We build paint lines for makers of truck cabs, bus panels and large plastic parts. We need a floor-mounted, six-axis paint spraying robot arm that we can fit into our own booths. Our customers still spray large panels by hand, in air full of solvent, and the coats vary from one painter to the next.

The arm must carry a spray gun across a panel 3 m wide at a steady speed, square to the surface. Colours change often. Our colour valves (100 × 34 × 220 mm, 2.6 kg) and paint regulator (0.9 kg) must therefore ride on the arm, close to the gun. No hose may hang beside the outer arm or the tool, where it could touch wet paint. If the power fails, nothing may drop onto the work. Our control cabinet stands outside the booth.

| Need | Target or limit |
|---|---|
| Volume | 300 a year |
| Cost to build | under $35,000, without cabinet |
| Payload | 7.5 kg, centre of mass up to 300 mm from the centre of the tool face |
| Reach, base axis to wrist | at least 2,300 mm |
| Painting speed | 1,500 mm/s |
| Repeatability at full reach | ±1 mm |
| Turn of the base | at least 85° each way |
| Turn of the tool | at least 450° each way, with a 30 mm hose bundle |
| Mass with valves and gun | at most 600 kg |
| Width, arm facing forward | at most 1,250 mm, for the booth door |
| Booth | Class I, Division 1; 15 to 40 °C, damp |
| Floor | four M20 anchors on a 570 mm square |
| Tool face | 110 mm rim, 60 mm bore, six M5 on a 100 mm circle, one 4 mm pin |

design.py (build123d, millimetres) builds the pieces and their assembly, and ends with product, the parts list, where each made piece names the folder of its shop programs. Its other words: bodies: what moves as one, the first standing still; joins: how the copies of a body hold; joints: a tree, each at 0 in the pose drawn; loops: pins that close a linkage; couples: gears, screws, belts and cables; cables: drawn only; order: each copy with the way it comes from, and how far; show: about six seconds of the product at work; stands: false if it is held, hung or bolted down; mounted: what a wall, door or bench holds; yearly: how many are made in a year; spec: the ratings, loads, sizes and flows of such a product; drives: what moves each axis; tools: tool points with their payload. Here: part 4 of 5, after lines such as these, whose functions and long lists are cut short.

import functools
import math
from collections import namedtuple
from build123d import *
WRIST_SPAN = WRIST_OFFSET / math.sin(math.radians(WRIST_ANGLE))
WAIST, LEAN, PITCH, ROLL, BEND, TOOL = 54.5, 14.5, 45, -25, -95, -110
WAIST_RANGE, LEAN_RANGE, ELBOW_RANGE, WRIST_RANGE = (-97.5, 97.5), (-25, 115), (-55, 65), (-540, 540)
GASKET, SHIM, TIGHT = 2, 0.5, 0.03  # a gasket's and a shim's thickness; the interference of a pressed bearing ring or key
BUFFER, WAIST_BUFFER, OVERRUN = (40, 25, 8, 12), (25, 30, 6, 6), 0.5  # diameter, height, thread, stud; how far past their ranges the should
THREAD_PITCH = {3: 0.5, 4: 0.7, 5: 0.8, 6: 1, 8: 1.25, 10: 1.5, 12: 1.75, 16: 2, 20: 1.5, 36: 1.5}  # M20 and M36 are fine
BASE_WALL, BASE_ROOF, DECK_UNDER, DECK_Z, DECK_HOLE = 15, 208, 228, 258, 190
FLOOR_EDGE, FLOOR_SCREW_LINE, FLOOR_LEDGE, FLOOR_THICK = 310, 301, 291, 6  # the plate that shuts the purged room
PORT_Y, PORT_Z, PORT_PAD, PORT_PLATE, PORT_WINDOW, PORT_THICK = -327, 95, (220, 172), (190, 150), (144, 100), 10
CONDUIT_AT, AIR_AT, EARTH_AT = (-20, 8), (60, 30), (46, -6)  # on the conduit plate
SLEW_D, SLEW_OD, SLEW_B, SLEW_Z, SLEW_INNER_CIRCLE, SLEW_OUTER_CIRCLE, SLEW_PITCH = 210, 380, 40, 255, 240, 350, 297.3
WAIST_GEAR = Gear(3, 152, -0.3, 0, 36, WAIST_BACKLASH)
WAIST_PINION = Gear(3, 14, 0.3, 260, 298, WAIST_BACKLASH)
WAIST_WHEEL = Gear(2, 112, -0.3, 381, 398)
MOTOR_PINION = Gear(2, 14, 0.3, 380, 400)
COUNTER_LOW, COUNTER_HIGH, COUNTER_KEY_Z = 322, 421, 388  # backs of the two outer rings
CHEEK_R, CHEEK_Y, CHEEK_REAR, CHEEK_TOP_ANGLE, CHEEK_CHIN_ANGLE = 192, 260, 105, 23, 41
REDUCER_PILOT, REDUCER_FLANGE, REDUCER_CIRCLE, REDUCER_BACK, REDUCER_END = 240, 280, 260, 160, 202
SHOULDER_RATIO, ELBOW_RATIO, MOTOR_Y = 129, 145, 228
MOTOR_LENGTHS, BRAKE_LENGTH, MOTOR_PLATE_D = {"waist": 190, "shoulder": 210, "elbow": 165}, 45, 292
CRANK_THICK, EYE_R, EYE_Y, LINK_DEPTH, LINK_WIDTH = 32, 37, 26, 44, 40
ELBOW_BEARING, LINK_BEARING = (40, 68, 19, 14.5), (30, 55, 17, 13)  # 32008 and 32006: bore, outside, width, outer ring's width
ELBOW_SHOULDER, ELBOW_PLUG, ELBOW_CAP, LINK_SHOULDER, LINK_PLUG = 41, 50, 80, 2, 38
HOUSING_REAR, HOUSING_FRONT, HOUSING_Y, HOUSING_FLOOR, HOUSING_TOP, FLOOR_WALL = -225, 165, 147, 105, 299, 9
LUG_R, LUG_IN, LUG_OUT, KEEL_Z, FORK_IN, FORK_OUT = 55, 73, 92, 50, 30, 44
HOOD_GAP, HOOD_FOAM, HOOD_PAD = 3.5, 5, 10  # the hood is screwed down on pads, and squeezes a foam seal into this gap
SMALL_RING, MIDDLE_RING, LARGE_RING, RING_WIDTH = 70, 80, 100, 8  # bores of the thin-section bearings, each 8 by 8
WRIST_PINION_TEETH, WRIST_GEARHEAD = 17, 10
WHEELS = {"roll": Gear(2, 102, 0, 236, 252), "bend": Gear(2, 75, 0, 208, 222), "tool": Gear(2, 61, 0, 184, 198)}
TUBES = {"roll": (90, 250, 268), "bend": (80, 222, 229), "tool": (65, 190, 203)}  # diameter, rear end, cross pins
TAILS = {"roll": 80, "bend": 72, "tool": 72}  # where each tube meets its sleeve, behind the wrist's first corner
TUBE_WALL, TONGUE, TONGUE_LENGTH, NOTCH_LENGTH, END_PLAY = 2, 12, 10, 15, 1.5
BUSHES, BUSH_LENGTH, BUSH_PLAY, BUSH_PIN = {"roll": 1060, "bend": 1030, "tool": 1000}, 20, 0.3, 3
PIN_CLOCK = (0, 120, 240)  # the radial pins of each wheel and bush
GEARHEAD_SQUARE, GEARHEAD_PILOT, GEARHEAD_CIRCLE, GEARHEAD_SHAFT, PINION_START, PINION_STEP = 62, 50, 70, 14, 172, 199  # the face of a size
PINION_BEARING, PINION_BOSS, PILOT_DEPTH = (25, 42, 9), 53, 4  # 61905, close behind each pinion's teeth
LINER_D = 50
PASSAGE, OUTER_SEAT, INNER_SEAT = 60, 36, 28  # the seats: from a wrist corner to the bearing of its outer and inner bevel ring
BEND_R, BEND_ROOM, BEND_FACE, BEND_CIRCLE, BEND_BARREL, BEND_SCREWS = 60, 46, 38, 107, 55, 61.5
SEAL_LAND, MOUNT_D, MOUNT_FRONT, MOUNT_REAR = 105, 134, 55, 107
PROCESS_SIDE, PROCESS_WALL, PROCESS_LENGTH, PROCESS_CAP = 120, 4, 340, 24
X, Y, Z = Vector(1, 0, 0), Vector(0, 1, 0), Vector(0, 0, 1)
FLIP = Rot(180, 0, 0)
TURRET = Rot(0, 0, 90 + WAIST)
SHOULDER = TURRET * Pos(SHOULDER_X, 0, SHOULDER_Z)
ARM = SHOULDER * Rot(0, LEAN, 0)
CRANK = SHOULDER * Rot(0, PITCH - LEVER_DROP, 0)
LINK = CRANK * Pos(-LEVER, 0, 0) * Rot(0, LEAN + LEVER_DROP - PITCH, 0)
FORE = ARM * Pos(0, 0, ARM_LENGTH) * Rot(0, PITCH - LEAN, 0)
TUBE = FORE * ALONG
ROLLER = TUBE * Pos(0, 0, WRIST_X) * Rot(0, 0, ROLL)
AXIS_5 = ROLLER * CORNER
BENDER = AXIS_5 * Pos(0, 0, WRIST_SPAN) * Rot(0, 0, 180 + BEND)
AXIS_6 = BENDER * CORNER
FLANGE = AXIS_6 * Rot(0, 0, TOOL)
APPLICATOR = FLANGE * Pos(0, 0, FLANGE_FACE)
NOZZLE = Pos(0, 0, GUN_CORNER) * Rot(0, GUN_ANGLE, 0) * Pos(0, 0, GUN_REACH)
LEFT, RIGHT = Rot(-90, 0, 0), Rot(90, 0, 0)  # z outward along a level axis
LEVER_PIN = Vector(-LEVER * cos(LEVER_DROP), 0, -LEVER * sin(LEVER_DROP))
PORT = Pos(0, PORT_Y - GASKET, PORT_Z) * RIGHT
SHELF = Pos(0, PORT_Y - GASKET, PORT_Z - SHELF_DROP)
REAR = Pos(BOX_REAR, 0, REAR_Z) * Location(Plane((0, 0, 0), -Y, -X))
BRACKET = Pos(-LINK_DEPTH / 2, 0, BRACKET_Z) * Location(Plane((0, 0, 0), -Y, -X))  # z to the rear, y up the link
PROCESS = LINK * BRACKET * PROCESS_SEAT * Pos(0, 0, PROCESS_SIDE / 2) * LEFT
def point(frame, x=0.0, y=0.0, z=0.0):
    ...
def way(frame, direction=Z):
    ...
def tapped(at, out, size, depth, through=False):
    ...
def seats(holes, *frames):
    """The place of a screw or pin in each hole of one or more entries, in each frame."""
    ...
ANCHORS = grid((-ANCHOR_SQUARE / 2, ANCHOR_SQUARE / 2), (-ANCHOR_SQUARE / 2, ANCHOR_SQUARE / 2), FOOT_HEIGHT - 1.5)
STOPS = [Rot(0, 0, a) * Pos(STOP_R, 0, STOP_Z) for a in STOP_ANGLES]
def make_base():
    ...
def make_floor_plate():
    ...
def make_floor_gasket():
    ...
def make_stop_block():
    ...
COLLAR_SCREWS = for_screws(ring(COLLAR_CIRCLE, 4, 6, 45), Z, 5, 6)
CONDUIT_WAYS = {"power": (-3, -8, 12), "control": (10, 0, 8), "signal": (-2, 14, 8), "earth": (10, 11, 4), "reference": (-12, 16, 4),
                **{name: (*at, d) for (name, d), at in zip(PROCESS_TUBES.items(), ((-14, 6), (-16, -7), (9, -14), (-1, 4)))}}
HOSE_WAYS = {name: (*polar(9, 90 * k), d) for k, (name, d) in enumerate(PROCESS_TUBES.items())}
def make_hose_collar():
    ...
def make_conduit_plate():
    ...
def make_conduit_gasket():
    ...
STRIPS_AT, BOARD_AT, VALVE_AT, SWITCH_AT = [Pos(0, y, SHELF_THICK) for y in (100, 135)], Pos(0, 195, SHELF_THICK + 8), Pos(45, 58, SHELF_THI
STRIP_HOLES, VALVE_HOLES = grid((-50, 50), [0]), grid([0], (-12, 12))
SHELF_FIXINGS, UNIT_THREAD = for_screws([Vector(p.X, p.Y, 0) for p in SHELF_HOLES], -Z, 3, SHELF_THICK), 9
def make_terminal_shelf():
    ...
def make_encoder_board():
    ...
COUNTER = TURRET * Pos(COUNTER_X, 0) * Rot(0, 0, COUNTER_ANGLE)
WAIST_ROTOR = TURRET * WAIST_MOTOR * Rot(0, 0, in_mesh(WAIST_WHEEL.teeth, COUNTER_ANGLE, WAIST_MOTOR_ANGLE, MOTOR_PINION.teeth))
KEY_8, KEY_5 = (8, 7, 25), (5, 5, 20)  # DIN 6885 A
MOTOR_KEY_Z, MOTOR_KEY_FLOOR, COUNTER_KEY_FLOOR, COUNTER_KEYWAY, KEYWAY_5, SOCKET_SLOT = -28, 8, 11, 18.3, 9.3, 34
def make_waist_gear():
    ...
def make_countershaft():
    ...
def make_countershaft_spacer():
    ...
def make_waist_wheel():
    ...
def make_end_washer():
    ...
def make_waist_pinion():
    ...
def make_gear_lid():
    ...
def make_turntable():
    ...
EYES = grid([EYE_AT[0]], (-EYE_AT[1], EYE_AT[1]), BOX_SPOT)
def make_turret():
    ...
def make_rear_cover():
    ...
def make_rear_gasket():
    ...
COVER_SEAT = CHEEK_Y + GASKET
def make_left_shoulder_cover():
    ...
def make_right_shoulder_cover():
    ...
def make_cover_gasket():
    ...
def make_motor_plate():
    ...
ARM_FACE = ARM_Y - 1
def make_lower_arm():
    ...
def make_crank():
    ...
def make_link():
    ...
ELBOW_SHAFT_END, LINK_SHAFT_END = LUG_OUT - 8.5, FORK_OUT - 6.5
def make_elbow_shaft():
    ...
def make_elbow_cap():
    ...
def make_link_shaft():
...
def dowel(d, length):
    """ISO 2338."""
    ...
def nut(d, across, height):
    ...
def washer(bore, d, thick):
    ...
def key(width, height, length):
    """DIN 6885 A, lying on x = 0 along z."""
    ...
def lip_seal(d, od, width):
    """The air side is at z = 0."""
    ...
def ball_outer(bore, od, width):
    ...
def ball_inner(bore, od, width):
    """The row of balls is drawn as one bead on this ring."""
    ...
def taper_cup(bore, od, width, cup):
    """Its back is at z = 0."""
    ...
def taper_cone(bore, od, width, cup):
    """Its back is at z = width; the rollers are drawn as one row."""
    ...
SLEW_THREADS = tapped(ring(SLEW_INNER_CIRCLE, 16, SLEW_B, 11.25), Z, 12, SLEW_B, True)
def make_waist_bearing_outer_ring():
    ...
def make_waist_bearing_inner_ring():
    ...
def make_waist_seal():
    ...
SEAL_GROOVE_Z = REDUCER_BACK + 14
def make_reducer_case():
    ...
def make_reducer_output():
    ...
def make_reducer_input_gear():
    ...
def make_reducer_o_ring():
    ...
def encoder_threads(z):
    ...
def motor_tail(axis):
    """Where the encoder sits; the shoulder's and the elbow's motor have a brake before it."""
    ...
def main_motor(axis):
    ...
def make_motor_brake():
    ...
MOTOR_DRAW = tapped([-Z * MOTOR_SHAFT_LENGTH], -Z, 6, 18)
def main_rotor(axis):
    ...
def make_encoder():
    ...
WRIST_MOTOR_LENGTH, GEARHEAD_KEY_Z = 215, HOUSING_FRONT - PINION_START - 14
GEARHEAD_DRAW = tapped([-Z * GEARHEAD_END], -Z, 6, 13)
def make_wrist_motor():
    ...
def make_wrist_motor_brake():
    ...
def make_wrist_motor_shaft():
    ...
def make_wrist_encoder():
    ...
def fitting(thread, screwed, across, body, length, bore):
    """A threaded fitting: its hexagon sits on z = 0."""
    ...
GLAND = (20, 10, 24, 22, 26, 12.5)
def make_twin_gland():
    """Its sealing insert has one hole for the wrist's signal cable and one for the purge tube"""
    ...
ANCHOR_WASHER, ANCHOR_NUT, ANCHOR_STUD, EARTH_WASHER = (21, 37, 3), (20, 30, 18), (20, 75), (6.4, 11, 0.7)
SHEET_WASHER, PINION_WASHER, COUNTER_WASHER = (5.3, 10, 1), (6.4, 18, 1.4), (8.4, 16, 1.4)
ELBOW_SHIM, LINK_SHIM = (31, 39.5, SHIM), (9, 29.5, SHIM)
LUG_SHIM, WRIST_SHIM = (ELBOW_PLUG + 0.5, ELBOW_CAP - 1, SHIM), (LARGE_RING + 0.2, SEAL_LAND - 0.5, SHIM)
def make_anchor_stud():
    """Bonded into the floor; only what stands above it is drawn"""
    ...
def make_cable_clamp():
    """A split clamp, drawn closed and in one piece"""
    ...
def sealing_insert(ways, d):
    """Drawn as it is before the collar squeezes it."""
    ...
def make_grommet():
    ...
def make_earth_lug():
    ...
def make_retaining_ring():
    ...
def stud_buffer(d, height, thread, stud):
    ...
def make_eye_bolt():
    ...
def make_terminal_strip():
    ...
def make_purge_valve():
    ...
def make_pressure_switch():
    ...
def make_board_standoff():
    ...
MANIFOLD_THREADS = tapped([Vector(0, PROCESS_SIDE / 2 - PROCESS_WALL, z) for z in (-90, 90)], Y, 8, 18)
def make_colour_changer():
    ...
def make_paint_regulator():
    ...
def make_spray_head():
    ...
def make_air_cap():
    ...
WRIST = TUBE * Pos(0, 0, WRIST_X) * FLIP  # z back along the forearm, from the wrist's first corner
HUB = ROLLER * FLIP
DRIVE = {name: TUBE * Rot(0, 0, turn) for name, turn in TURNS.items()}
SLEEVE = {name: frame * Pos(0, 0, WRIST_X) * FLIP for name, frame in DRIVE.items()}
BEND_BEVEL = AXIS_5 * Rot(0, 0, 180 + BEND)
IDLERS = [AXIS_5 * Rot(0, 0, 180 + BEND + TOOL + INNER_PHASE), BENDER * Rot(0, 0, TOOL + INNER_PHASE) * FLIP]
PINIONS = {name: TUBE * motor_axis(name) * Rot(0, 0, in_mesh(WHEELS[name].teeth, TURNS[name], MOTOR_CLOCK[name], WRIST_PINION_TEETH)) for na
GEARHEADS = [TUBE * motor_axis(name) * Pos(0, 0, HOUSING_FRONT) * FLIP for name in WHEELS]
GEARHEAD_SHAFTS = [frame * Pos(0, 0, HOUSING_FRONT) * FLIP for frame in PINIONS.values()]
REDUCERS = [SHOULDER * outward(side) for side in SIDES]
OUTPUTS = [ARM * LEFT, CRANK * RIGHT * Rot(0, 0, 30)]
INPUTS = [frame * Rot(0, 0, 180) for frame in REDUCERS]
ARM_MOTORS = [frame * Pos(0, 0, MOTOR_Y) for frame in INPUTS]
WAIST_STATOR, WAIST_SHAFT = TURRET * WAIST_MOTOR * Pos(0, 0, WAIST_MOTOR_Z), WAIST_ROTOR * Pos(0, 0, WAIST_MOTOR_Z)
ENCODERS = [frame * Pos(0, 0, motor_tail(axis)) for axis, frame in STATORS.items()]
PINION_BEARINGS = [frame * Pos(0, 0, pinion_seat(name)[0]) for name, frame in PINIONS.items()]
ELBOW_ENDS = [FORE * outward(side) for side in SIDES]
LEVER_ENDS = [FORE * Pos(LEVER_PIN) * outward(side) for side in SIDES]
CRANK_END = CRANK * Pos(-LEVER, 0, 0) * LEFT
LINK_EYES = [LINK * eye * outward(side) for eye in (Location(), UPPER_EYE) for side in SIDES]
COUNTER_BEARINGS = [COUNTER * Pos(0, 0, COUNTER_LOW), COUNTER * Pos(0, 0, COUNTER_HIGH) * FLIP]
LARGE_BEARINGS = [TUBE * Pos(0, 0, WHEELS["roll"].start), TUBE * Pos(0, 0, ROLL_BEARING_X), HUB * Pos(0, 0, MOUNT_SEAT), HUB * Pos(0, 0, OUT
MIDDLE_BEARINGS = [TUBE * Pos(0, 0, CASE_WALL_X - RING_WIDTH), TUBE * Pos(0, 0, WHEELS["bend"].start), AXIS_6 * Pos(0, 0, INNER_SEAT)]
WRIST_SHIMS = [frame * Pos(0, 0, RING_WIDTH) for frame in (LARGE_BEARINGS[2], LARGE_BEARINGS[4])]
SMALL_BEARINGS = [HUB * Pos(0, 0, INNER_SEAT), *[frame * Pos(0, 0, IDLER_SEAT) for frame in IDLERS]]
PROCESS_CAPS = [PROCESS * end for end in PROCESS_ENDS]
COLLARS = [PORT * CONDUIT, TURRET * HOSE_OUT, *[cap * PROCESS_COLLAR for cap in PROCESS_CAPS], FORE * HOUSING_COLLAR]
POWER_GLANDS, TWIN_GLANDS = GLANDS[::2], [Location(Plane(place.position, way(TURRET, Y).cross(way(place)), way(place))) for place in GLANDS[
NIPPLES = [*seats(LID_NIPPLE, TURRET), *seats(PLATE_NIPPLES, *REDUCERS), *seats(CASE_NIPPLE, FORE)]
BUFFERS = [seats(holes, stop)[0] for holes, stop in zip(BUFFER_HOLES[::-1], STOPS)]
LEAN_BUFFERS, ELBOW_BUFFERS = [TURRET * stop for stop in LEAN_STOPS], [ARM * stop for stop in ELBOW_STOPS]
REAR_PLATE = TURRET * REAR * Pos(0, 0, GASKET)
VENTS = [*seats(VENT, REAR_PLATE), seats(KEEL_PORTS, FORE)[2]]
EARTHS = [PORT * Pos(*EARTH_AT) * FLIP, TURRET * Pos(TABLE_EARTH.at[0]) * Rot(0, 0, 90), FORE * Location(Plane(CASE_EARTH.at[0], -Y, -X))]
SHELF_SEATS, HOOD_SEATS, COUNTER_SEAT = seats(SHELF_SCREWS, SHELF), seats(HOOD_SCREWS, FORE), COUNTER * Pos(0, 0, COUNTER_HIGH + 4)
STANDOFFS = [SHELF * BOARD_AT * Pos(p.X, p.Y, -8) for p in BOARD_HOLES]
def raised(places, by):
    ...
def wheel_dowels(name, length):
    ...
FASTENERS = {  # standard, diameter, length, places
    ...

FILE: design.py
    "Process box screw": ("ISO4762", 8, 30, seats(PROCESS_SCREWS, LINK * BRACKET)),
    "Process cap screw": ("ISO4762", 4, 8, seats(CAP_SCREWS, *PROCESS_CAPS)),
    "Process collar screw": ("ISO4762", 5, 16, seats(COLLAR_SCREWS, *COLLARS[2:4])),
    "Regulator screw": ("ISO4762", 4, 25, seats(REGULATOR_SCREWS, PROCESS * REGULATOR)),
    "Elbow collar screw": ("ISO4762", 5, 16, seats(COLLAR_SCREWS, COLLARS[4])),
    "Switch screw": ("ISO4762", 3, 16, seats(BOX_SWITCH_SCREWS, FORE)),
    "Hood screw": ("ISO7380", 5, 12, raised(HOOD_SEATS, SHEET_WASHER[2])),
    "Gear case dowel": ("ISO2338", 6, 18, [FORE * Pos(p - X * 9) * Rot(0, 90, 0) for p in CASE_DOWELS]),
    "Gear case screw": ("ISO4762", 8, 45, seats(CASE_SCREWS, FORE)),
    "Gearhead screw": ("ISO4762", 5, 50, seats(GEARHEAD_SCREWS, *GEARHEADS)),
    "Wrist pinion screw": ("ISO4762", 6, 12, raised(PINIONS.values(), PINION_STEP + PINION_WASHER[2])),
    "Roll wheel pin": wheel_dowels("roll", 8),
    "Bend wheel pin": wheel_dowels("bend", 12),
    "Tool wheel pin": wheel_dowels("tool", 10),
    "Bush pin": ("ISO2338", BUSH_PIN, 4, [place for name in WHEELS for place in raised(seats(bush_pins(name, TUBES[name][0], 0), DRIVE[name]), 0.1 - TUBE_WALL)]),
    "Bearing plate screw": ("ISO4762", 6, 30, seats(PLATE_SCREWS, TUBE)),
    "Cone screw": ("ISO4762", 8, 50, seats(CONE_SCREWS, TUBE)),
    "Mount screw": ("ISO10642", 5, 10, seats(MOUNT_SCREWS, WRIST)),
    "Roll hub screw": ("ISO4762", 4, 12, seats(ROLL_SCREWS, HUB)),
    "Bend retainer screw": ("ISO4762", 4, 12, seats(ROLL_SCREWS, AXIS_5)),

    "Bend housing screw": ("ISO10642", 4, 16, seats(BEND_RADIAL, BENDER)),
    "Tool retainer screw": ("ISO10642", 4, 12, seats(TOOL_RETAINER_SCREWS, AXIS_6)),
    "Flange screw": ("ISO4762", 4, 16, seats(FLANGE_SCREWS, FLANGE)),
    "Flange dowel": ("ISO2338", 4, 12, [FLANGE * Pos(p - Z * 6) for p in FLANGE_PIN]),
    "Adapter screw": ("ISO4762", 5, 50, seats(ADAPTER_SCREWS, APPLICATOR)),
    "Neck screw": ("ISO10642", 5, 25, seats(ADAPTER_RADIAL, APPLICATOR)),
}
SEALS = {  # shaft, bore, width, places
    "Motor plate seal": (40, 62, 7, [frame * Pos(0, 0, REDUCER_END + 16) * FLIP for frame in REDUCERS]),
    "Elbow seal": (ELBOW_PLUG, ELBOW_BEARING[1], 7, [frame * Pos(0, 0, ARM_FACE) * FLIP for frame in ELBOW_ENDS]),
    "Link seal": (LINK_PLUG, LINK_BEARING[1], 6, [frame * Pos(0, 0, EYE_Y) * FLIP for frame in LINK_EYES]),
    "Gear case seal": (TUBES["roll"][0], 105, 6, [TUBE * Pos(0, 0, 302) * FLIP]),
    "Wrist seal": (SEAL_LAND, SEAL_LAND + 10, 5, [WRIST * Pos(0, 0, MOUNT_FRONT), AXIS_5 * Pos(0, 0, BEND_BARREL - 1) * FLIP]),
    "Flange seal": (FLANGE_LAND, FLANGE_LAND + 10, 4, [AXIS_6 * Pos(0, 0, FLANGE_BACK - 1) * FLIP]),
}


def fasteners(name):
    standard, d, length, places = FASTENERS[name]
    shape = {"ISO4762": socket_screw, "ISO10642": countersunk_screw, "ISO7380": button_screw, "ISO2338": dowel}[standard](d, length)
    return [place * shape for place in places]


def seals(name):
    shape = lip_seal(*SEALS[name][:3])
    return [place * shape for place in SEALS[name][3]]


if __name__ == "__main__":
    collar, stop_block, buffer, strip, standoff = make_hose_collar(), make_stop_block(), stud_buffer(*WAIST_BUFFER), make_terminal_strip(), make_board_standoff()
    arm_buffer, pressure_switch = stud_buffer(*BUFFER), make_pressure_switch()
    stud, anchor_washer, anchor_nut, pinion_washer = make_anchor_stud(), washer(*ANCHOR_WASHER), nut(*ANCHOR_NUT), washer(*PINION_WASHER)
    link_cup, link_cone, elbow_cup, elbow_cone = taper_cup(*LINK_BEARING), taper_cone(*LINK_BEARING), taper_cup(*ELBOW_BEARING), taper_cone(*ELBOW_BEARING)
    reducer_case, reducer_output, input_gear, o_ring = make_reducer_case(), make_reducer_output(), make_reducer_input_gear(), make_reducer_o_ring()
    brake, encoder, motor_plate, vent = make_motor_brake(), make_encoder(), make_motor_plate(), fitting(20, 6, 27, 24, 22, 10)
    earth_lug, earth_washer, sheet_washer, elbow_shim, link_shim = make_earth_lug(), washer(*EARTH_WASHER), washer(*SHEET_WASHER), washer(*ELBOW_SHIM), washer(*LINK_SHIM)
    lug_shim, wrist_shim, twin_gland, wrist_brake = washer(*LUG_SHIM), washer(*WRIST_SHIM), make_twin_gland(), make_wrist_motor_brake()
    wrist_motor, wrist_shaft, wrist_encoder, key_8, key_5 = make_wrist_motor(), make_wrist_motor_shaft(), make_wrist_encoder(), key(*KEY_8), key(*KEY_5)
    cover_gasket, eye_bolt, gland, nipple = make_cover_gasket(), make_eye_bolt(), fitting(*GLAND), fitting(6, 5, 7, 6.5, 11, 2)
    elbow_cap, link_cap, process_cap, idler = make_elbow_cap(), make_link_cap(), make_process_cap(), make_idler_bevel()
    rings = {size[0]: (ball_outer(*size), ball_inner(*size)) for size in [PINION_BEARING, *[(bore, bore + 2 * RING_WIDTH, RING_WIDTH) for bore in (SMALL_RING, MIDDLE_RING, LARGE_RING)]]}
    assembly = Compound(children=[
        Location() * make_base(),  # Base-1
        Pos(0, 0, FLOOR_THICK) * make_floor_gasket(),  # Floor gasket-1
        Location() * make_floor_plate(),  # Floor plate-1
        *[Pos(p.X, p.Y) * stud for p in ANCHORS],  # Anchor stud
        *[Pos(p) * anchor_washer for p in ANCHORS],  # Anchor washer
        *[Pos(p + Z * ANCHOR_WASHER[2]) * anchor_nut for p in ANCHORS],  # Anchor nut
        *[place * stop_block for place in STOPS],  # Stop block
        *[place * buffer for place in BUFFERS],  # Stop buffer
        PORT * Pos(0, 0, -GASKET) * make_conduit_gasket(),  # Conduit gasket-1
        PORT * make_conduit_plate(),  # Conduit plate-1
        PORT * Pos(*AIR_AT, PORT_THICK) * fitting(20, 10, 27, 22, 120, 12),  # Air fitting-1
        *[place * earth_lug for place in EARTHS],  # Earth lug
        *[place * earth_washer for place in raised(EARTHS, 1)],  # Earth washer
        SHELF * make_terminal_shelf(),  # Terminal shelf-1
        *[place * sheet_washer for place in SHELF_SEATS],  # Shelf lock washer
        *[SHELF * place * strip for place in STRIPS_AT],  # Terminal strip
        SHELF * VALVE_AT * make_purge_valve(),  # Purge valve-1
        *[place * pressure_switch for place in (SHELF * SWITCH_AT, FORE * BOX_SWITCH)],  # Pressure switch
        *[place * standoff for place in STANDOFFS],  # Board standoff
        SHELF * BOARD_AT * make_encoder_board(),  # Encoder board-1
        *[place * collar for place in COLLARS],  # Hose collar
        COLLARS[0] * sealing_insert(CONDUIT_WAYS, 52.7),  # Conduit insert-1
        COLLARS[1] * sealing_insert(HOSE_WAYS, 53.5),  # Hose insert-1
        Pos(0, 0, SLEW_Z) * make_waist_bearing_outer_ring(),  # Waist bearing outer ring-1
        TURRET * Pos(0, 0, SLEW_Z) * make_waist_bearing_inner_ring(),  # Waist bearing inner ring-1
        Pos(0, 0, DECK_Z) * make_waist_gear(),  # Waist gear-1
        Location() * make_waist_seal(),  # Waist seal-1
        TURRET * make_turntable(),  # Turntable-1
        TURRET * make_cable_clamp(),  # Cable clamp-1
        COUNTER * make_countershaft(),  # Countershaft-1
        *[place * link_cup for place in COUNTER_BEARINGS],  # Countershaft bearing cup
        *[place * link_cone for place in COUNTER_BEARINGS],  # Countershaft bearing cone
        COUNTER * make_countershaft_spacer(),  # Countershaft spacer-1
        COUNTER * Pos(COUNTER_KEY_FLOOR, 0, COUNTER_KEY_Z) * key_8,  # Countershaft key-1
        COUNTER * make_waist_wheel(),  # Waist wheel-1
        COUNTER * Pos(0, 0, COUNTER_HIGH) * make_end_washer(),  # End washer-1
        COUNTER_SEAT * washer(*COUNTER_WASHER),  # Countershaft lock washer-1
        TURRET * make_gear_lid(),  # Gear lid-1
        WAIST_STATOR * main_motor("waist"),  # Waist motor-1
        WAIST_SHAFT * main_rotor("waist"),  # Waist motor rotor-1
        WAIST_ROTOR * make_waist_pinion(),  # Waist pinion-1
        *[place * Pos(MOTOR_KEY_FLOOR, 0, MOTOR_KEY_Z) * key_8 for place in (WAIST_SHAFT, *ARM_MOTORS)],  # Motor key
        *[place * encoder for place in ENCODERS],  # Encoder
        TURRET * make_turret(),  # Turret-1
        TURRET * REAR * make_rear_gasket(),  # Rear gasket-1
        REAR_PLATE * make_rear_cover(),  # Rear cover-1
        *[place * vent for place in VENTS],  # Purge vent
        *[TURRET * Pos(p) * eye_bolt for p in EYES],  # Eye bolt
        *[place * gland for place in POWER_GLANDS],  # Cable gland
        *[place * twin_gland for place in TWIN_GLANDS],  # Twin gland
        *[place * nipple for place in NIPPLES],  # Grease nipple
        REDUCERS[0] * reducer_case,  # Shoulder reducer case-1
        OUTPUTS[0] * reducer_output,  # Shoulder reducer output-1
        INPUTS[0] * input_gear,  # Shoulder input gear-1
        REDUCERS[1] * reducer_case,  # Elbow reducer case-1
        OUTPUTS[1] * reducer_output,  # Elbow reducer output-1
        INPUTS[1] * input_gear,  # Elbow input gear-1
        *[place * o_ring for place in raised(REDUCERS, SEAL_GROOVE_Z)],  # Reducer O-ring
        *[place * motor_plate for place in REDUCERS],  # Motor plate
        ARM_MOTORS[0] * main_motor("shoulder"),  # Shoulder motor-1
        ARM_MOTORS[0] * main_rotor("shoulder"),  # Shoulder motor rotor-1
        ARM_MOTORS[0] * Pos(0, 0, MOTOR_LENGTHS["shoulder"]) * brake,  # Shoulder motor brake-1
        ARM_MOTORS[1] * main_motor("elbow"),  # Elbow motor-1
        ARM_MOTORS[1] * main_rotor("elbow"),  # Elbow motor rotor-1
        ARM_MOTORS[1] * Pos(0, 0, MOTOR_LENGTHS["elbow"]) * brake,  # Elbow motor brake-1
        *[TURRET * Pos(0, y, 0) * RIGHT * cover_gasket for y in (COVER_SEAT, -CHEEK_Y)],  # Cover gasket
        TURRET * make_left_shoulder_cover(),  # Left shoulder cover-1
        TURRET * make_right_shoulder_cover(),  # Right shoulder cover-1
        ARM * make_lower_arm(),  # Lower arm-1
        *[place * arm_buffer for place in (*LEAN_BUFFERS, *ELBOW_BUFFERS)],  # Arm buffer
        CRANK * make_crank(),  # Crank-1
        CRANK_END * make_crank_pin(),  # Crank pin-1
        LINK * make_link(),  # Link-1
        *[place * link_cup for place in raised(LINK_EYES, LINK_SHOULDER)],  # Link bearing cup
        *[place * link_cone for place in raised(LINK_EYES, LINK_SHOULDER)],  # Link bearing cone
        LEVER_ENDS[0] * make_link_shaft(),  # Link shaft-1
        *[place * link_cap for place in (CRANK_END, *LEVER_ENDS)],  # Link cap
        *[place * link_shim for place in raised((CRANK_END, *LEVER_ENDS), LINK_SHAFT_END)],  # Link shim
        LINK * BRACKET * make_process_bracket(),  # Process bracket-1
        PROCESS * make_process_box(),  # Process box-1
        *[place * process_cap for place in PROCESS_CAPS],  # Process cap
        PROCESS * make_colour_changer(),  # Colour changer-1
        PROCESS * REGULATOR * make_paint_regulator(),  # Paint regulator-1
        PROCESS * GROMMET * make_grommet(),  # Grommet-1
        FORE * make_elbow_housing(),  # Elbow housing-1
        *[place * elbow_cup for place in raised(ELBOW_ENDS, ELBOW_SHOULDER)],  # Elbow bearing cup
        *[place * elbow_cone for place in raised(ELBOW_ENDS, ELBOW_SHOULDER)],  # Elbow bearing cone
        ELBOW_ENDS[0] * make_elbow_shaft(),  # Elbow shaft-1
        *[place * elbow_cap for place in ELBOW_ENDS],  # Elbow cap
        *[place * elbow_shim for place in raised(ELBOW_ENDS, ELBOW_SHAFT_END)],  # Elbow shim
        *[place * lug_shim for place in raised(ELBOW_ENDS, LUG_OUT)],  # Lug shim
        FORE * make_hood_seal(),  # Hood seal-1
        FORE * make_motor_hood(),  # Motor hood-1
        *[place * sheet_washer for place in HOOD_SEATS],  # Hood lock washer
        FORE * make_gear_case(),  # Gear case-1
        *[place * wrist_motor for place in GEARHEADS],  # Wrist motor
        *[place * wrist_shaft for place in GEARHEAD_SHAFTS],  # Wrist motor shaft
        *[place * wrist_brake for place in GEARHEADS],  # Wrist motor brake
        *[place * wrist_encoder for place in GEARHEADS],  # Wrist encoder
        *[place * Pos(4, 0, GEARHEAD_KEY_Z) * key_5 for place in GEARHEAD_SHAFTS],  # Wrist pinion key
        *[place * pinion_washer for place in raised(PINIONS.values(), PINION_STEP)],  # Wrist pinion washer
        PINIONS["roll"] * make_roll_pinion(),  # Roll pinion-1
        PINIONS["bend"] * make_bend_pinion(),  # Bend pinion-1
        PINIONS["tool"] * make_tool_pinion(),  # Tool pinion-1
        *[place * rings[PINION_BEARING[0]][0] for place in PINION_BEARINGS],  # Pinion bearing outer ring
        *[place * rings[PINION_BEARING[0]][1] for place in PINION_BEARINGS],  # Pinion bearing inner ring
        DRIVE["roll"] * make_roll_wheel(),  # Roll wheel-1
        DRIVE["bend"] * make_bend_wheel(),  # Bend wheel-1
        DRIVE["tool"] * make_tool_wheel(),  # Tool wheel-1
        DRIVE["roll"] * make_roll_tube(),  # Roll tube-1
        DRIVE["bend"] * make_bend_tube(),  # Bend tube-1
        DRIVE["tool"] * make_tool_tube(),  # Tool tube-1
        DRIVE["roll"] * make_roll_bush(),  # Roll bush-1
        DRIVE["bend"] * make_bend_bush(),  # Bend bush-1
        DRIVE["tool"] * make_tool_bush(),  # Tool bush-1
        *[place * rings[LARGE_RING][0] for place in LARGE_BEARINGS],  # Large bearing outer ring
        *[place * rings[LARGE_RING][1] for place in LARGE_BEARINGS],  # Large bearing inner ring
        *[place * rings[MIDDLE_RING][0] for place in MIDDLE_BEARINGS],  # Middle bearing outer ring
        *[place * rings[MIDDLE_RING][1] for place in MIDDLE_BEARINGS],  # Middle bearing inner ring
        *[place * rings[SMALL_RING][0] for place in SMALL_BEARINGS],  # Small bearing outer ring
        *[place * rings[SMALL_RING][1] for place in SMALL_BEARINGS],  # Small bearing inner ring
        TUBE * make_hose_liner(),  # Hose liner-1
        TUBE * make_bearing_plate(),  # Bearing plate-1
        TUBE * make_forearm_cone(),  # Forearm cone-1
        TUBE * make_forearm_shell(),  # Forearm shell-1
        WRIST * make_wrist_mount(),  # Wrist mount-1
        *[place * wrist_shim for place in WRIST_SHIMS],  # Wrist shim
        HUB * Pos(0, 0, RING_GROOVE[1]) * make_retaining_ring(),  # Retaining ring-1
        HUB * make_roll_hub(),  # Roll hub-1
        ROLLER * make_roll_housing(),  # Roll housing-1
        SLEEVE["bend"] * make_bend_drive_bevel(),  # Bend drive bevel-1
        SLEEVE["tool"] * make_tool_drive_bevel(),  # Tool drive bevel-1
        BEND_BEVEL * make_bend_bevel(),  # Bend bevel-1
        *[place * idler for place in IDLERS],  # Idler bevel
        AXIS_5 * make_bend_retainer(),  # Bend retainer-1
        BENDER * make_bend_housing(),  # Bend housing-1
        FLANGE * make_tool_bevel(),  # Tool bevel-1
        AXIS_6 * make_tool_retainer(),  # Tool retainer-1
        FLANGE * make_tool_flange(),  # Tool flange-1
        APPLICATOR * make_applicator_adapter(),  # Applicator adapter-1
        APPLICATOR * make_applicator_neck(),  # Applicator neck-1
        APPLICATOR * NOZZLE * make_spray_head(),  # Spray head-1
        APPLICATOR * NOZZLE * make_air_cap(),  # Air cap-1
        *seals("Motor plate seal"),  # Motor plate seal
        *seals("Elbow seal"),  # Elbow seal
        *seals("Link seal"),  # Link seal
        *seals("Gear case seal"),  # Gear case seal
        *seals("Wrist seal"),  # Wrist seal
        *seals("Flange seal"),  # Flange seal
        *fasteners("Floor screw"),  # Floor screw
        *fasteners("Earth screw"),  # Earth screw
        *fasteners("Stop screw"),  # Stop screw
        *fasteners("Waist bearing screw"),  # Waist bearing screw
        *fasteners("Waist gear screw"),  # Waist gear screw
        *fasteners("Conduit plate screw"),  # Conduit plate screw
        *fasteners("Conduit collar screw"),  # Conduit collar screw
        *fasteners("Shelf screw"),  # Shelf screw
        *fasteners("Terminal screw"),  # Terminal screw
        *fasteners("Standoff screw"),  # Standoff screw
        *fasteners("Board screw"),  # Board screw
        *fasteners("Turntable screw"),  # Turntable screw
        *fasteners("Clamp screw"),  # Clamp screw
        *fasteners("Countershaft screw"),  # Countershaft screw
        *fasteners("Lid dowel"),  # Lid dowel
        *fasteners("Lid screw"),  # Lid screw
        *fasteners("Waist pinion screw"),  # Waist pinion screw
        *fasteners("Waist motor screw"),  # Waist motor screw
        *fasteners("Waist encoder screw"),  # Waist encoder screw
        *fasteners("Turret dowel"),  # Turret dowel
        *fasteners("Turret screw"),  # Turret screw
        *fasteners("Tail screw"),  # Tail screw
        *fasteners("Rear cover screw"),  # Rear cover screw
        *fasteners("Turret collar screw"),  # Turret collar screw
        *fasteners("Arm hub screw"),  # Arm hub screw
        *fasteners("Crank hub screw"),  # Crank hub screw
        *fasteners("Reducer screw"),  # Reducer screw
        *fasteners("Input gear screw"),  # Input gear screw
        *fasteners("Arm motor screw"),  # Arm motor screw
        *fasteners("Arm encoder screw"),  # Arm encoder screw
        *fasteners("Cover screw"),  # Cover screw
        *fasteners("Crank pin screw"),  # Crank pin screw
        *fasteners("Link shaft screw"),  # Link shaft screw
        *fasteners("Elbow cap screw"),  # Elbow cap screw
        *fasteners("Bracket screw"),  # Bracket screw
        *fasteners("Process box screw"),  # Process box screw
        *fasteners("Process cap screw"),  # Process cap screw
        *fasteners("Process collar screw"),  # Process collar screw
        *fasteners("Regulator screw"),  # Regulator screw
        *fasteners("Elbow collar screw"),  # Elbow collar screw
        *fasteners("Switch screw"),  # Switch screw
        *fasteners("Hood screw"),  # Hood screw
        *fasteners("Gear case dowel"),  # Gear case dowel
        *fasteners("Gear case screw"),  # Gear case screw
        *fasteners("Gearhead screw"),  # Gearhead screw
        *fasteners("Wrist pinion screw"),  # Wrist pinion screw
        *fasteners("Roll wheel pin"),  # Roll wheel pin
        *fasteners("Bend wheel pin"),  # Bend wheel pin
        *fasteners("Tool wheel pin"),  # Tool wheel pin
        *fasteners("Bush pin"),  # Bush pin
        *fasteners("Bearing plate screw"),  # Bearing plate screw
        *fasteners("Cone screw"),  # Cone screw
        *fasteners("Mount screw"),  # Mount screw
        *fasteners("Roll hub screw"),  # Roll hub screw
        *fasteners("Bend retainer screw"),  # Bend retainer screw
        *fasteners("Bend housing screw"),  # Bend housing screw
        *fasteners("Tool retainer screw"),  # Tool retainer screw
        *fasteners("Flange screw"),  # Flange screw
        *fasteners("Flange dowel"),  # Flange dowel
        *fasteners("Adapter screw"),  # Adapter screw
        *fasteners("Neck screw"),  # Neck screw
    ])


# ================================================================ product
GREY, STEEL, BLACK = "#b4b6bc paint", "steel", "black rubber"
CAST, BAR, PLATE, GEAR_STEEL, SHAFT_STEEL, MILD, NBR = "aluminium A356", "aluminium 6061-T6", "aluminium 5052-H32", "case-hardening steel 16MnCr5", "steel C45", "mild steel S235", "rubber NBR"
MADE = {  # material and finish: pieces
    (CAST, GREY): ["Base", "Turntable", "Turret", "Left shoulder cover", "Right shoulder cover", "Lower arm", "Link", "Elbow housing", "Gear case", "Roll housing", "Bend housing"],
    (CAST, "aluminium"): ["Gear lid"],
    (CAST, "#55595f paint"): ["Applicator neck"],
    ("ductile iron", GREY): ["Crank"],
    (BAR, GREY): ["Hose collar", "Bearing plate", "Forearm cone", "Forearm shell", "Wrist mount", "Bend retainer", "Tool retainer", "Process box", "Process cap", "Applicator adapter"],
    (BAR, "aluminium"): ["Motor plate", "Hose liner"],
    (PLATE, GREY): ["Conduit plate", "Rear cover", "Motor hood"],
    (PLATE, "aluminium"): ["Terminal shelf", "Floor plate"],
    (MILD, GREY): ["Stop block", "Process bracket"],
    (MILD, STEEL): ["Roll tube", "Bend tube", "Tool tube"],
    (SHAFT_STEEL, GREY): ["Elbow cap", "Link cap", "Roll hub"],
    (SHAFT_STEEL, STEEL): ["Countershaft spacer", "End washer", "Elbow shaft", "Link shaft", "Crank pin"],
    (GEAR_STEEL, STEEL): ["Waist gear", "Countershaft", "Waist wheel", "Waist pinion", "Roll pinion", "Bend pinion", "Tool pinion", "Roll wheel", "Bend wheel", "Tool wheel",
                          "Bend drive bevel", "Tool drive bevel", "Bend bevel", "Idler bevel", "Tool bevel"],
    ("stainless steel 304", "stainless steel"): ["Tool flange"],
    ("acetal (POM)", "white plastic"): ["Roll bush", "Bend bush", "Tool bush"],
    (NBR, BLACK): ["Floor gasket", "Conduit gasket", "Rear gasket", "Cover gasket"],
    ("FR4", "green plastic"): ["Encoder board"],
}


def xyz(vector):
    return [round(v, 9) for v in vector]


def inner_threads(*features):
    return [{"male": False, "d": h.d, "pitch": THREAD_PITCH[h.d], "from": xyz(p), "to": xyz(p - h.out * h.depth)} for h in features for p in h.at]


def outer_thread(d, length, pitch=None):
    return [{"male": True, "d": d, "pitch": pitch or THREAD_PITCH[d], "from": [0, 0, 0], "to": [0, 0, -length]}]


def bought(name, material, finish, grams=None, threads=None, **more):
    return {"bought": name, "material": material, "finish": finish, **({"grams": grams} if grams else {}), **({"threads": threads} if threads else {}), **more}


def bearing(piece, name, outer, inner, parts=("outer ring", "inner ring")):
    return {f"{piece} {part}": bought(name, "bearing steel 100Cr6", STEEL, grams) for part, grams in zip(parts, (outer, inner))}


def reducer(joint, ratio):
    name = f"cycloidal reducer, frame 160, {ratio}:1, 1570 Nm, with main bearings"
    return {f"{joint} {part}": bought(name, STEEL, "blackened steel", grams) for part, grams in (("reducer case", 9400), ("reducer output", 16500), ("input gear", 500))}


def servo(axis, rating, *grams):
    name = f"AC servo motor 200 V {rating} with thermal protector" + " and 90 V spring brake" * (len(grams) > 2)
    parts = [("motor", "black paint", inner_threads(encoder_threads(motor_tail(axis)))), ("motor rotor", STEEL, inner_threads(MOTOR_DRAW)), ("motor brake", "zinc steel", None)]
    return {f"{axis.title()} {part}": bought(name, STEEL, finish, weight, threads) for (part, finish, threads), weight in zip(parts, grams)}


WRIST_BRAKE_TORQUE = 1.3  # N m, on the motor's rotor
WRIST_SERVO = (f"AC servo gearmotor 200 V 550 W 1.3 Nm 4000 rpm with {WRIST_GEARHEAD}:1 planetary gearhead, thermal protector, absolute encoder "
               f"and 90 V spring brake {WRIST_BRAKE_TORQUE * WRIST_GEARHEAD:g} Nm at the output")
SPRAY_GUN = "automatic air spray gun head with air cap, paint and both air ports at the rear"
CUP_AND_CONE = ("cup", "cone")
BOUGHT = {
    **{name: {"bought": f"{standard} {'' if standard == 'ISO2338' else 'M'}{d}x{length}"} for name, (standard, d, length, _) in FASTENERS.items()},
    **{name: bought(f"radial shaft seal {d} x {od} x {width} FKM", "rubber FKM", BLACK) for name, (d, od, width, _) in SEALS.items()},
    **bearing("Waist bearing", f"crossed roller bearing {SLEW_D} x {SLEW_OD} x {SLEW_B} with bolt holes", 11900, 9400),
    **bearing("Countershaft bearing", "taper roller bearing 32006", 60, 110, CUP_AND_CONE),
    **bearing("Link bearing", "taper roller bearing 32006", 60, 110, CUP_AND_CONE),
    **bearing("Elbow bearing", "taper roller bearing 32008", 95, 175, CUP_AND_CONE),
    **bearing("Pinion bearing", "deep groove ball bearing 61905", 24, 21),
    **{piece: entry for size, bore in (("Small", SMALL_RING), ("Middle", MIDDLE_RING), ("Large", LARGE_RING))
       for piece, entry in bearing(f"{size} bearing", f"thin-section four-point ball bearing {bore} x {bore + 2 * RING_WIDTH} x {RING_WIDTH}, sealed on both sides", round(0.6 * bore), round(0.7 * bore)).items()},
    **reducer("Shoulder", SHOULDER_RATIO),
    **reducer("Elbow", ELBOW_RATIO),
    **servo("waist", "2 kW 12 Nm 2000 rpm", 11000, 5500),
    **servo("shoulder", "3.5 kW 15 Nm 3000 rpm", 14000, 6700, 2200),
    **servo("elbow", "2 kW 9 Nm 3000 rpm", 11000, 5200, 2200),
    "Encoder": bought("absolute serial pulse coder 5 V", "PA6-GF30", "red plastic", 350),
    "Wrist motor": bought(WRIST_SERVO, STEEL, "black paint", 2510),
    "Wrist motor shaft": bought(WRIST_SERVO, STEEL, STEEL, 950, inner_threads(GEARHEAD_DRAW)),
    "Wrist motor brake": bought(WRIST_SERVO, STEEL, "zinc steel", 350),
    "Wrist encoder": bought(WRIST_SERVO, "PA6-GF30", "red plastic", 150),
    "Countershaft key": bought("parallel key DIN 6885 A {} x {} x {}".format(*KEY_8), SHAFT_STEEL, STEEL),
    "Motor key": bought("parallel key DIN 6885 A {} x {} x {}".format(*KEY_8), SHAFT_STEEL, STEEL),
    "Wrist pinion key": bought("parallel key DIN 6885 A {} x {} x {}".format(*KEY_5), SHAFT_STEEL, STEEL),
    **{piece: bought(f"serrated conical lock washer NF E 25-511 {size}", "spring steel", "zinc steel")
       for piece, size in (("Shelf lock washer", "Z for M5"), ("Hood lock washer", "Z for M5"), ("Wrist pinion washer", "L for M6"), ("Countershaft lock washer", "Z for M8"))},
    "Retaining ring": bought(f"snap ring for a {LARGE_RING} shaft", "spring steel", "blackened steel", flexible=True),
    "Reducer O-ring": bought("O-ring 235 x 3 NBR", NBR, BLACK),
    "Waist seal": bought("axial lip seal 570 x 584 NBR", NBR, BLACK),
    "Anchor stud": bought("floor anchor stud M20", STEEL, "zinc steel", None, [{"male": True, "d": 20, "pitch": 2.5, "from": [0, 0, ANCHOR_STUD[1]], "to": [0, 0, 15]}]),
    "Anchor washer": bought("washer ISO 7089 for M20", STEEL, "zinc steel"),
    "Anchor nut": bought("hexagon nut ISO 4032 for M20", STEEL, "zinc steel", None, [{"male": False, "d": 20, "pitch": 2.5, "from": [0, 0, 0], "to": [0, 0, ANCHOR_NUT[2]]}]),
    **{piece: bought("polyurethane buffer {} x {}, 95 Shore A, with M{} stud".format(*size), "polyurethane rubber", BLACK, grams, outer_thread(*size[2:]))
       for piece, size, grams in (("Stop buffer", WAIST_BUFFER, 26), ("Arm buffer", BUFFER, 60))},
    "Eye bolt": bought("lifting eye bolt DIN 580 M16", STEEL, GREY, 280, outer_thread(16, 27)),
    "Cable gland": bought("Ex cable gland M20 x 1.5", "brass CW617N", "nickel", 60, outer_thread(20, 10)),
    "Twin gland": bought("Ex cable gland M20 x 1.5 with a two-hole sealing insert", "brass CW617N", "nickel", 60, outer_thread(20, 10)),
    "Grease nipple": bought("grease nipple DIN 71412 M6", STEEL, "zinc steel", 3, outer_thread(6, 5)),
    "Air fitting": bought("purge air bulkhead nipple M20 x 1.5", "stainless steel 304", "stainless steel", 260, outer_thread(20, 10)),
    "Purge vent": bought("purge relief valve M20 x 1.5", "brass CW617N", "nickel", 70, outer_thread(20, 6)),
    "Terminal strip": bought("terminal strip, 12 poles, 500 V 32 A", "PA6", "black plastic", 90, inner_threads(tapped(STRIP_HOLES, -Z, 3, UNIT_THREAD))),
    "Purge valve": bought("air-piloted purge valve with 24 V solenoid", BAR, "aluminium", 240, inner_threads(tapped(VALVE_HOLES, -Z, 3, UNIT_THREAD))),
    "Pressure switch": bought("differential purge pressure switch 24 V, 25 Pa", BAR, "aluminium", 110, inner_threads(tapped(VALVE_HOLES, -Z, 3, UNIT_THREAD))),
    "Cable clamp": bought("strain relief clamp for cables and tubes", "PA6", "black plastic", 190),
    "Conduit insert": bought(f"slit sealing insert for a {LINER_D} bore, {len(CONDUIT_WAYS)} ways", NBR, BLACK),
    "Hose insert": bought(f"slit sealing insert for a {LINER_D} bore, {len(HOSE_WAYS)} ways", NBR, BLACK),
    "Grommet": bought(f"grommet for a {GROMMET_HOLE} hole in a {PROCESS_WALL} wall", NBR, BLACK),

    "Hood seal": bought(f"self-adhesive soft EPDM foam tape, {HOOD_FOAM} thick", "EPDM foam", BLACK, 12),
    "Elbow shim": bought("laminated shim {} x {} x {}".format(*ELBOW_SHIM), STEEL, STEEL),
    "Link shim": bought("laminated shim {} x {} x {}".format(*LINK_SHIM), STEEL, STEEL),
    "Lug shim": bought("laminated shim {} x {} x {}".format(*LUG_SHIM), STEEL, STEEL),
    "Wrist shim": bought("shim ring {} x {} x {}, chosen from steps of 0.025".format(*WRIST_SHIM), STEEL, STEEL),
    "Earth washer": bought("toothed lock washer DIN 6798 A for M6", STEEL, "zinc steel"),
    "Earth lug": bought("ring terminal for 6 mm2 and M6", "copper", "tin", 2),
    "Board standoff": bought("hexagon standoff M3 x 8", "brass C360", "brass", 1, inner_threads(tapped([Z * 8], Z, 3, 8))),
    "Colour changer": bought("colour changer manifold with eight air-piloted valves", "stainless steel 316", "stainless steel", 2600, inner_threads(MANIFOLD_THREADS)),
    "Paint regulator": bought("air-piloted paint regulator", BAR, GREY, 900),
    "Spray head": bought(SPRAY_GUN, BAR, "#3c3f44 paint", 1100, outer_thread(36, 16)),
    "Air cap": bought(SPRAY_GUN, "acetal (POM)", "white plastic", 80),
}
BOUGHT["Waist bearing inner ring"]["threads"] = inner_threads(SLEW_THREADS)


def copies(name, *numbers):
    """Copies of a piece: those numbered, or all of a fastener or seal."""
    table = FASTENERS.get(name) or SEALS.get(name)
    return [f"{name}-{k}" for k in numbers or range(1, len(table[3]) + 1 if table else 2)]


def listed(*entries):
    """Each entry is a piece's name, or its name and the numbers of its copies."""
    return [copy for entry in entries for copy in (copies(entry) if isinstance(entry, str) else copies(*entry))]


TWO, THREE, FOUR = (1, 2), (1, 2, 3), (1, 2, 3, 4)
BUSH_PINS = {name.title(): ("Bush pin", *[len(PIN_CLOCK) * k + n for n in THREE]) for k, name in enumerate(WHEELS)}
BODIES = {
    "base": listed("Base"),
    "turret": listed("Turntable", "Waist bearing inner ring", "Turntable screw", "Cable clamp", "Clamp screw", ("Countershaft bearing cup", *TWO), "Gear lid", "Lid dowel", "Lid screw", "Waist motor", "Waist motor screw",
                     ("Encoder", *THREE), "Waist encoder screw", "Arm encoder screw", "Turret", "Turret dowel", "Turret screw", "Tail screw", "Rear gasket", "Rear cover", "Rear cover screw",
                     ("Purge vent", 1), ("Earth lug", 2), ("Earth washer", 2), ("Earth screw", 2), "Hose insert", ("Eye bolt", *TWO), ("Cable gland", 1), ("Twin gland", 1), ("Grease nipple", *THREE, 4, 5),
                     ("Hose collar", 2), "Turret collar screw", ("Arm buffer", *TWO), "Shoulder reducer case",
                     "Elbow reducer case", ("Reducer O-ring", *TWO), ("Motor plate", *TWO), "Motor plate seal", "Reducer screw", "Shoulder motor", "Elbow motor",
                     "Shoulder motor brake", "Elbow motor brake", "Arm motor screw", ("Cover gasket", *TWO), "Left shoulder cover", "Right shoulder cover", "Cover screw"),
    "countershaft": listed("Countershaft", ("Countershaft bearing cone", *TWO), "Countershaft spacer", "Countershaft key", "Waist wheel", "End washer", "Countershaft lock washer", "Countershaft screw"),
    "waist rotor": listed("Waist motor rotor", "Waist pinion", ("Motor key", 1), "Waist pinion screw"),
    "shoulder rotor": listed("Shoulder motor rotor", "Shoulder input gear", ("Motor key", 2), ("Input gear screw", 1)),
    "elbow rotor": listed("Elbow motor rotor", "Elbow input gear", ("Motor key", 3), ("Input gear screw", 2)),
    "lower arm": listed("Lower arm", "Shoulder reducer output", "Arm hub screw", ("Elbow bearing cup", *TWO), "Elbow seal", ("Cable gland", 2, 3), ("Twin gland", 2, 3), ("Arm buffer", 3, 4)),
    "crank": listed("Crank", "Elbow reducer output", "Crank hub screw", "Crank pin", ("Link bearing cone", *TWO), ("Link cap", 1), ("Link shim", 1), "Crank pin screw"),
    "link": listed("Link", ("Link bearing cup", *FOUR), "Link seal", "Process bracket", "Bracket screw", "Process box", "Process box screw", ("Process cap", *TWO), "Process cap screw",
                   ("Hose collar", 3, 4), "Process collar screw", "Colour changer", "Paint regulator", "Regulator screw", "Grommet"),
    "forearm": listed("Elbow housing", ("Elbow bearing cone", *TWO), "Elbow shaft", ("Elbow cap", *TWO), "Elbow cap screw", ("Link bearing cone", 3, 4), "Link shaft", ("Link cap", 2, 3),
                      "Link shaft screw", ("Cable gland", 4), ("Twin gland", 4), ("Hose collar", 5), "Elbow collar screw", "Motor hood", "Hood screw", "Gear case", "Gear case dowel", "Gear case screw",
                      ("Wrist motor", *THREE), ("Wrist motor brake", *THREE), ("Wrist encoder", *THREE), "Gearhead screw", "Hose liner", ("Middle bearing outer ring", 1), ("Large bearing outer ring", 2, 3), "Bearing plate",
                      "Bearing plate screw", "Gear case seal", "Forearm cone", "Cone screw", "Forearm shell", "Wrist mount", "Mount screw", ("Wrist seal", 1), ("Elbow shim", *TWO), ("Link shim", 2, 3),
                      ("Purge vent", 2), "Hood seal", ("Hood lock washer", *FOUR), ("Earth lug", 3), ("Earth washer", 3), ("Earth screw", 3), ("Grease nipple", 6), ("Pinion bearing outer ring", *THREE),
                      ("Pressure switch", 2), "Switch screw", ("Lug shim", *TWO)),
    **{f"{name} pinion": listed(f"{name.title()} pinion", *[(piece, k) for piece in ("Wrist motor shaft", "Wrist pinion key", "Wrist pinion washer", "Wrist pinion screw", "Pinion bearing inner ring")])
       for k, name in enumerate(WHEELS, 1)},
    "wrist": listed("Roll housing", "Roll hub", "Roll hub screw", ("Wrist shim", 1), "Retaining ring", "Bend retainer", "Bend retainer screw", ("Wrist seal", 2), "Roll tube", "Roll wheel", "Roll wheel pin", "Roll bush",
                    BUSH_PINS["Roll"], ("Large bearing outer ring", 1, 4, 5), ("Large bearing inner ring", 2, 3)),
    "bend tube": listed("Bend tube", "Bend wheel", "Bend wheel pin", "Bend bush", BUSH_PINS["Bend"], ("Large bearing inner ring", 1), ("Middle bearing outer ring", 2)),
    "tool tube": listed("Tool tube", "Tool wheel", "Tool wheel pin", "Tool bush", BUSH_PINS["Tool"], ("Middle bearing inner ring", *TWO)),
    "bend sleeve": listed("Bend drive bevel", ("Large bearing inner ring", 4), ("Small bearing outer ring", 1)),
    "tool sleeve": listed("Tool drive bevel", ("Small bearing inner ring", 1)),
    "hand": listed("Bend housing", "Bend bevel", "Bend housing screw", ("Large bearing inner ring", 5), ("Wrist shim", 2), ("Small bearing outer ring", 2, 3), ("Middle bearing outer ring", 3), "Tool retainer",
                   "Tool retainer screw", "Flange seal"),
    "first idler": listed(("Idler bevel", 1), ("Small bearing inner ring", 2)),
    "second idler": listed(("Idler bevel", 2), ("Small bearing inner ring", 3)),
    "flange": listed("Tool flange", "Tool bevel", "Flange screw", ("Middle bearing inner ring", 3), "Flange dowel", "Applicator adapter", "Adapter screw", "Applicator neck", "Neck screw",
                     "Spray head", "Air cap"),
}


def joined(how, host, *entries):
    return [[copy, host, how] for copy in listed(*entries)]


# Lip seals, flat gaskets and dowels are drawn at the size they have when fitted, without the oversize that makes them grip
# Screws go in with thread locker, which also seals the holes that reach into purged or greased rooms; it isn't listed as a join
# Inner rings are pressed on at the bench; an outer ring that then meets its seat is bonded with anaerobic retaining compound, so that no press force crosses the balls
JOINS = [
    *joined("press", "Base-1", "Waist seal"),
    *joined("press", "Turntable-1", ("Countershaft bearing cup", 1), "Lid dowel", "Turret dowel"),
    *joined("glue", "Gear lid-1", ("Countershaft bearing cup", 2)),
    *joined("press", "Hose collar-1", "Conduit insert"),
    *joined("press", "Hose collar-2", "Hose insert"),
    *[join for k in TWO for join in joined("press", f"Motor plate-{k}", ("Motor plate seal", k))],
    *[join for k, axis in enumerate(MOTOR_LENGTHS, 1) for join in joined("press", f"{axis.title()} motor rotor-1", ("Motor key", k))],
    *joined("press", "Lower arm-1", ("Elbow bearing cup", *TWO), "Elbow seal"),
    *joined("press", "Link-1", ("Link bearing cup", *FOUR), "Link seal"),
    *joined("press", "Crank-1", "Crank pin"),
    *joined("press", "Elbow housing-1", "Gear case dowel"),
    *joined("glue", "Gear case-1", ("Middle bearing outer ring", 1)),
    *joined("press", "Bearing plate-1", "Gear case seal"), *joined("glue", "Bearing plate-1", ("Large bearing outer ring", 2)),
    *joined("press", "Roll wheel-1", "Roll wheel pin", ("Large bearing inner ring", 2)), *joined("glue", "Roll wheel-1", ("Large bearing outer ring", 1)),
    *joined("press", "Bend wheel-1", "Bend wheel pin", ("Large bearing inner ring", 1)), *joined("glue", "Bend wheel-1", ("Middle bearing outer ring", 2)),
    *joined("press", "Tool wheel-1", "Tool wheel pin", ("Middle bearing inner ring", *TWO)),
    *[join for k, name in enumerate(("Roll", "Bend", "Tool"), 1) for join in (*joined("glue", f"{name} tube-1", f"{name} wheel"), *joined("press", f"{name} tube-1", BUSH_PINS[name]),
                                                                             *joined("press", f"{name} pinion-1", ("Pinion bearing inner ring", k)))],
    *joined("glue", "Forearm cone-1", "Forearm shell"),
    *joined("glue", "Hose collar-5", "Hose liner"),
    *joined("glue", "Elbow housing-1", "Hood seal"),
    *joined("press", "Wrist mount-1", ("Wrist seal", 1)), *joined("glue", "Wrist mount-1", ("Large bearing outer ring", 3)),
    *joined("press", "Roll hub-1", ("Large bearing inner ring", 3)),
    *joined("press", "Bend retainer-1", ("Wrist seal", 2)),
    *joined("press", "Tool retainer-1", "Flange seal"),
    *joined("press", "Bend drive bevel-1", ("Large bearing inner ring", 4)), *joined("glue", "Bend drive bevel-1", ("Small bearing outer ring", 1)),
    *joined("press", "Tool drive bevel-1", ("Small bearing inner ring", 1)),
    *joined("glue", "Bend bevel-1", ("Small bearing outer ring", 2, 3)),
    *[join for k in TWO for join in joined("press", f"Idler bevel-{k}", ("Small bearing inner ring", k + 1))],
    *joined("press", "Tool flange-1", "Flange dowel"),
]


def hinge(name, on, moves, frame, limits=None, drawn=0):
    joint = {"name": name, "type": "hinge", "on": on, "moves": moves, "at": xyz(frame.position), "axis": xyz(way(frame))}
    return {**joint, "range": [end - drawn for end in limits]} if limits else joint


JOINTS = [
    hinge("waist", "base", "turret", Pos(0, 0, SLEW_Z + SLEW_B / 2), WAIST_RANGE, WAIST),
    hinge("shoulder", "turret", "lower arm", SHOULDER * LEFT, LEAN_RANGE, LEAN),
    hinge("elbow", "lower arm", "forearm", FORE * LEFT, ELBOW_RANGE, PITCH - LEAN),
    hinge("roll", "forearm", "wrist", ROLLER, WRIST_RANGE, ROLL),
    hinge("bend", "wrist", "hand", AXIS_5, WRIST_RANGE, BEND),
    hinge("tool", "hand", "flange", AXIS_6, WRIST_RANGE, TOOL),
    hinge("crank", "turret", "crank", SHOULDER * LEFT),
    hinge("link", "crank", "link", CRANK_END),
    hinge("countershaft", "turret", "countershaft", COUNTER_BEARINGS[0]),
    hinge("waist rotor", "turret", "waist rotor", WAIST_SHAFT),
    hinge("shoulder rotor", "turret", "shoulder rotor", ARM_MOTORS[0]),
    hinge("elbow rotor", "turret", "elbow rotor", ARM_MOTORS[1] * FLIP),
    hinge("bend sleeve", "wrist", "bend sleeve", ROLLER),
    hinge("tool sleeve", "wrist", "tool sleeve", ROLLER),
    hinge("first idler", "wrist", "first idler", AXIS_5),
    hinge("second idler", "hand", "second idler", BENDER),
    hinge("bend tube", "forearm", "bend tube", MIDDLE_BEARINGS[1]),
    hinge("tool tube", "forearm", "tool tube", MIDDLE_BEARINGS[0]),
    *[hinge(f"{name} pinion", "forearm", f"{name} pinion", frame * Pos(0, 0, HOUSING_FRONT)) for name, frame in PINIONS.items()],
]
LOOPS = [  # the parallelogram's last pin, the tongues of the two sleeves and the idlers' dogs
    {"between": ["link", "forearm"], "at": xyz(point(FORE, *LEVER_PIN)), "axis": xyz(way(FORE, Y))},
    *[{"between": [f"{name} tube", f"{name} sleeve"], "at": xyz(point(SLEEVE[name], (TUBES[name][0] - TUBE_WALL) / 2, 0, TAILS[name] + TONGUE_LENGTH / 2)), "axis": xyz(way(TUBE))} for name in ("bend", "tool")],
    {"between": ["first idler", "second idler"], "at": xyz(point(IDLERS[0], (PASSAGE + SMALL_RING) / 4, 0, WRIST_SPAN / 2)), "axis": xyz(way(AXIS_5))},
]


def couple(follows, drive, ratio, follower, driver, **more):
    return {"follows": follows, "drive": drive, "ratio": ratio, "between": [follower, driver], **more}


COUPLES = [
    couple("countershaft", "waist", WAIST_GEAR.teeth / WAIST_PINION.teeth, "Countershaft-1", "Waist gear-1"),
    couple("waist rotor", "countershaft", -WAIST_WHEEL.teeth / MOTOR_PINION.teeth, "Waist pinion-1", "Waist wheel-1"),
    couple("shoulder rotor", "shoulder", SHOULDER_RATIO, "Shoulder input gear-1", "Shoulder reducer output-1", unit=True),
    couple("elbow rotor", "crank", ELBOW_RATIO, "Elbow input gear-1", "Elbow reducer output-1", unit=True),
    couple("bend sleeve", "bend", 1, "Bend drive bevel-1", "Bend bevel-1"),
    couple("second idler", "tool", 1, "Idler bevel-2", "Tool bevel-1"),
    couple("tool sleeve", "first idler", 1, "Tool drive bevel-1", "Idler bevel-1"),
    *[couple(f"{name} pinion", drive, -WHEELS[name].teeth / WRIST_PINION_TEETH, f"{name.title()} pinion-1", f"{name.title()} wheel-1") for name, drive in zip(WHEELS, ("roll", "bend tube", "tool tube"))],
]
DRIVES = [  # the motors give 12, 15, 9 and 1.3 N m, and 2.5 times that at their peak; the gearing passes four fifths of it
    {"joint": "waist", "by": ["Waist motor-1", "Waist motor rotor-1"], "rated": 830, "peak": 2080, "speed": 103},
    {"joint": "shoulder", "by": ["Shoulder motor-1", "Shoulder motor rotor-1"], "rated": 1540, "peak": 3850, "speed": 140, "brake": True},
    {"joint": "elbow", "by": ["Elbow motor-1", "Elbow motor rotor-1"], "rated": 1040, "peak": 2600, "speed": 125, "brake": True, "with": "shoulder"},
    {"joint": "roll", "by": ["Wrist motor-1", "Wrist motor shaft-1"], "rated": 62, "peak": 155, "speed": 395, "brake": True},
    {"joint": "bend", "by": ["Wrist motor-2", "Wrist motor shaft-2"], "rated": 46, "peak": 115, "speed": 545, "brake": True, "with": "roll"},
    {"joint": "tool", "by": ["Wrist motor-3", "Wrist motor shaft-3"], "rated": 37, "peak": 93, "speed": 666, "brake": True, "with": "bend"},  # it turns with the roll too
]


def put(direction, travel, *entries):
    return [{"put": listed(*entries), "from": xyz(direction), "travel": travel}]


def first(*entries):
    return [{"put": listed(*entries)}]


def driven(name, *numbers, way_out=1, sunk=0):
    """The steps for a fastener's copies: those that point the same way go in together."""
    _, _, length, places = FASTENERS[name]
    ways = {}
    for k in numbers or range(1, len(places) + 1):
        ways.setdefault(tuple(xyz(way(places[k - 1]) * way_out)), []).append(k)
    return [step for direction, together in ways.items() for step in put(direction, length + sunk + 20, (name, *together))]


def each(name, places, travel, start=1):
    return [step for k, place in enumerate(places, start) for step in put(way(place), travel, (name, k))]


def glands(*pairs):
    return [step for k in pairs for name in ("Cable gland", "Twin gland") for step in put(way(POWER_GLANDS[k - 1]), 30, (name, k))]


def aside(name, *steps):
    return [{"group": name, "steps": [step for some in steps for step in some]}]


def led_in(copy, *moves):
    return [{"put": [copy], "path": [xyz(move) for move in moves]}]


def bring(name, *moves):
    return led_in(f"@{name}", *moves)


def rings_of(size, k):
    return (f"{size} bearing outer ring", k), (f"{size} bearing inner ring", k)


def tapers(kind, k):
    return (f"{kind} bearing cup", k), (f"{kind} bearing cone", k)
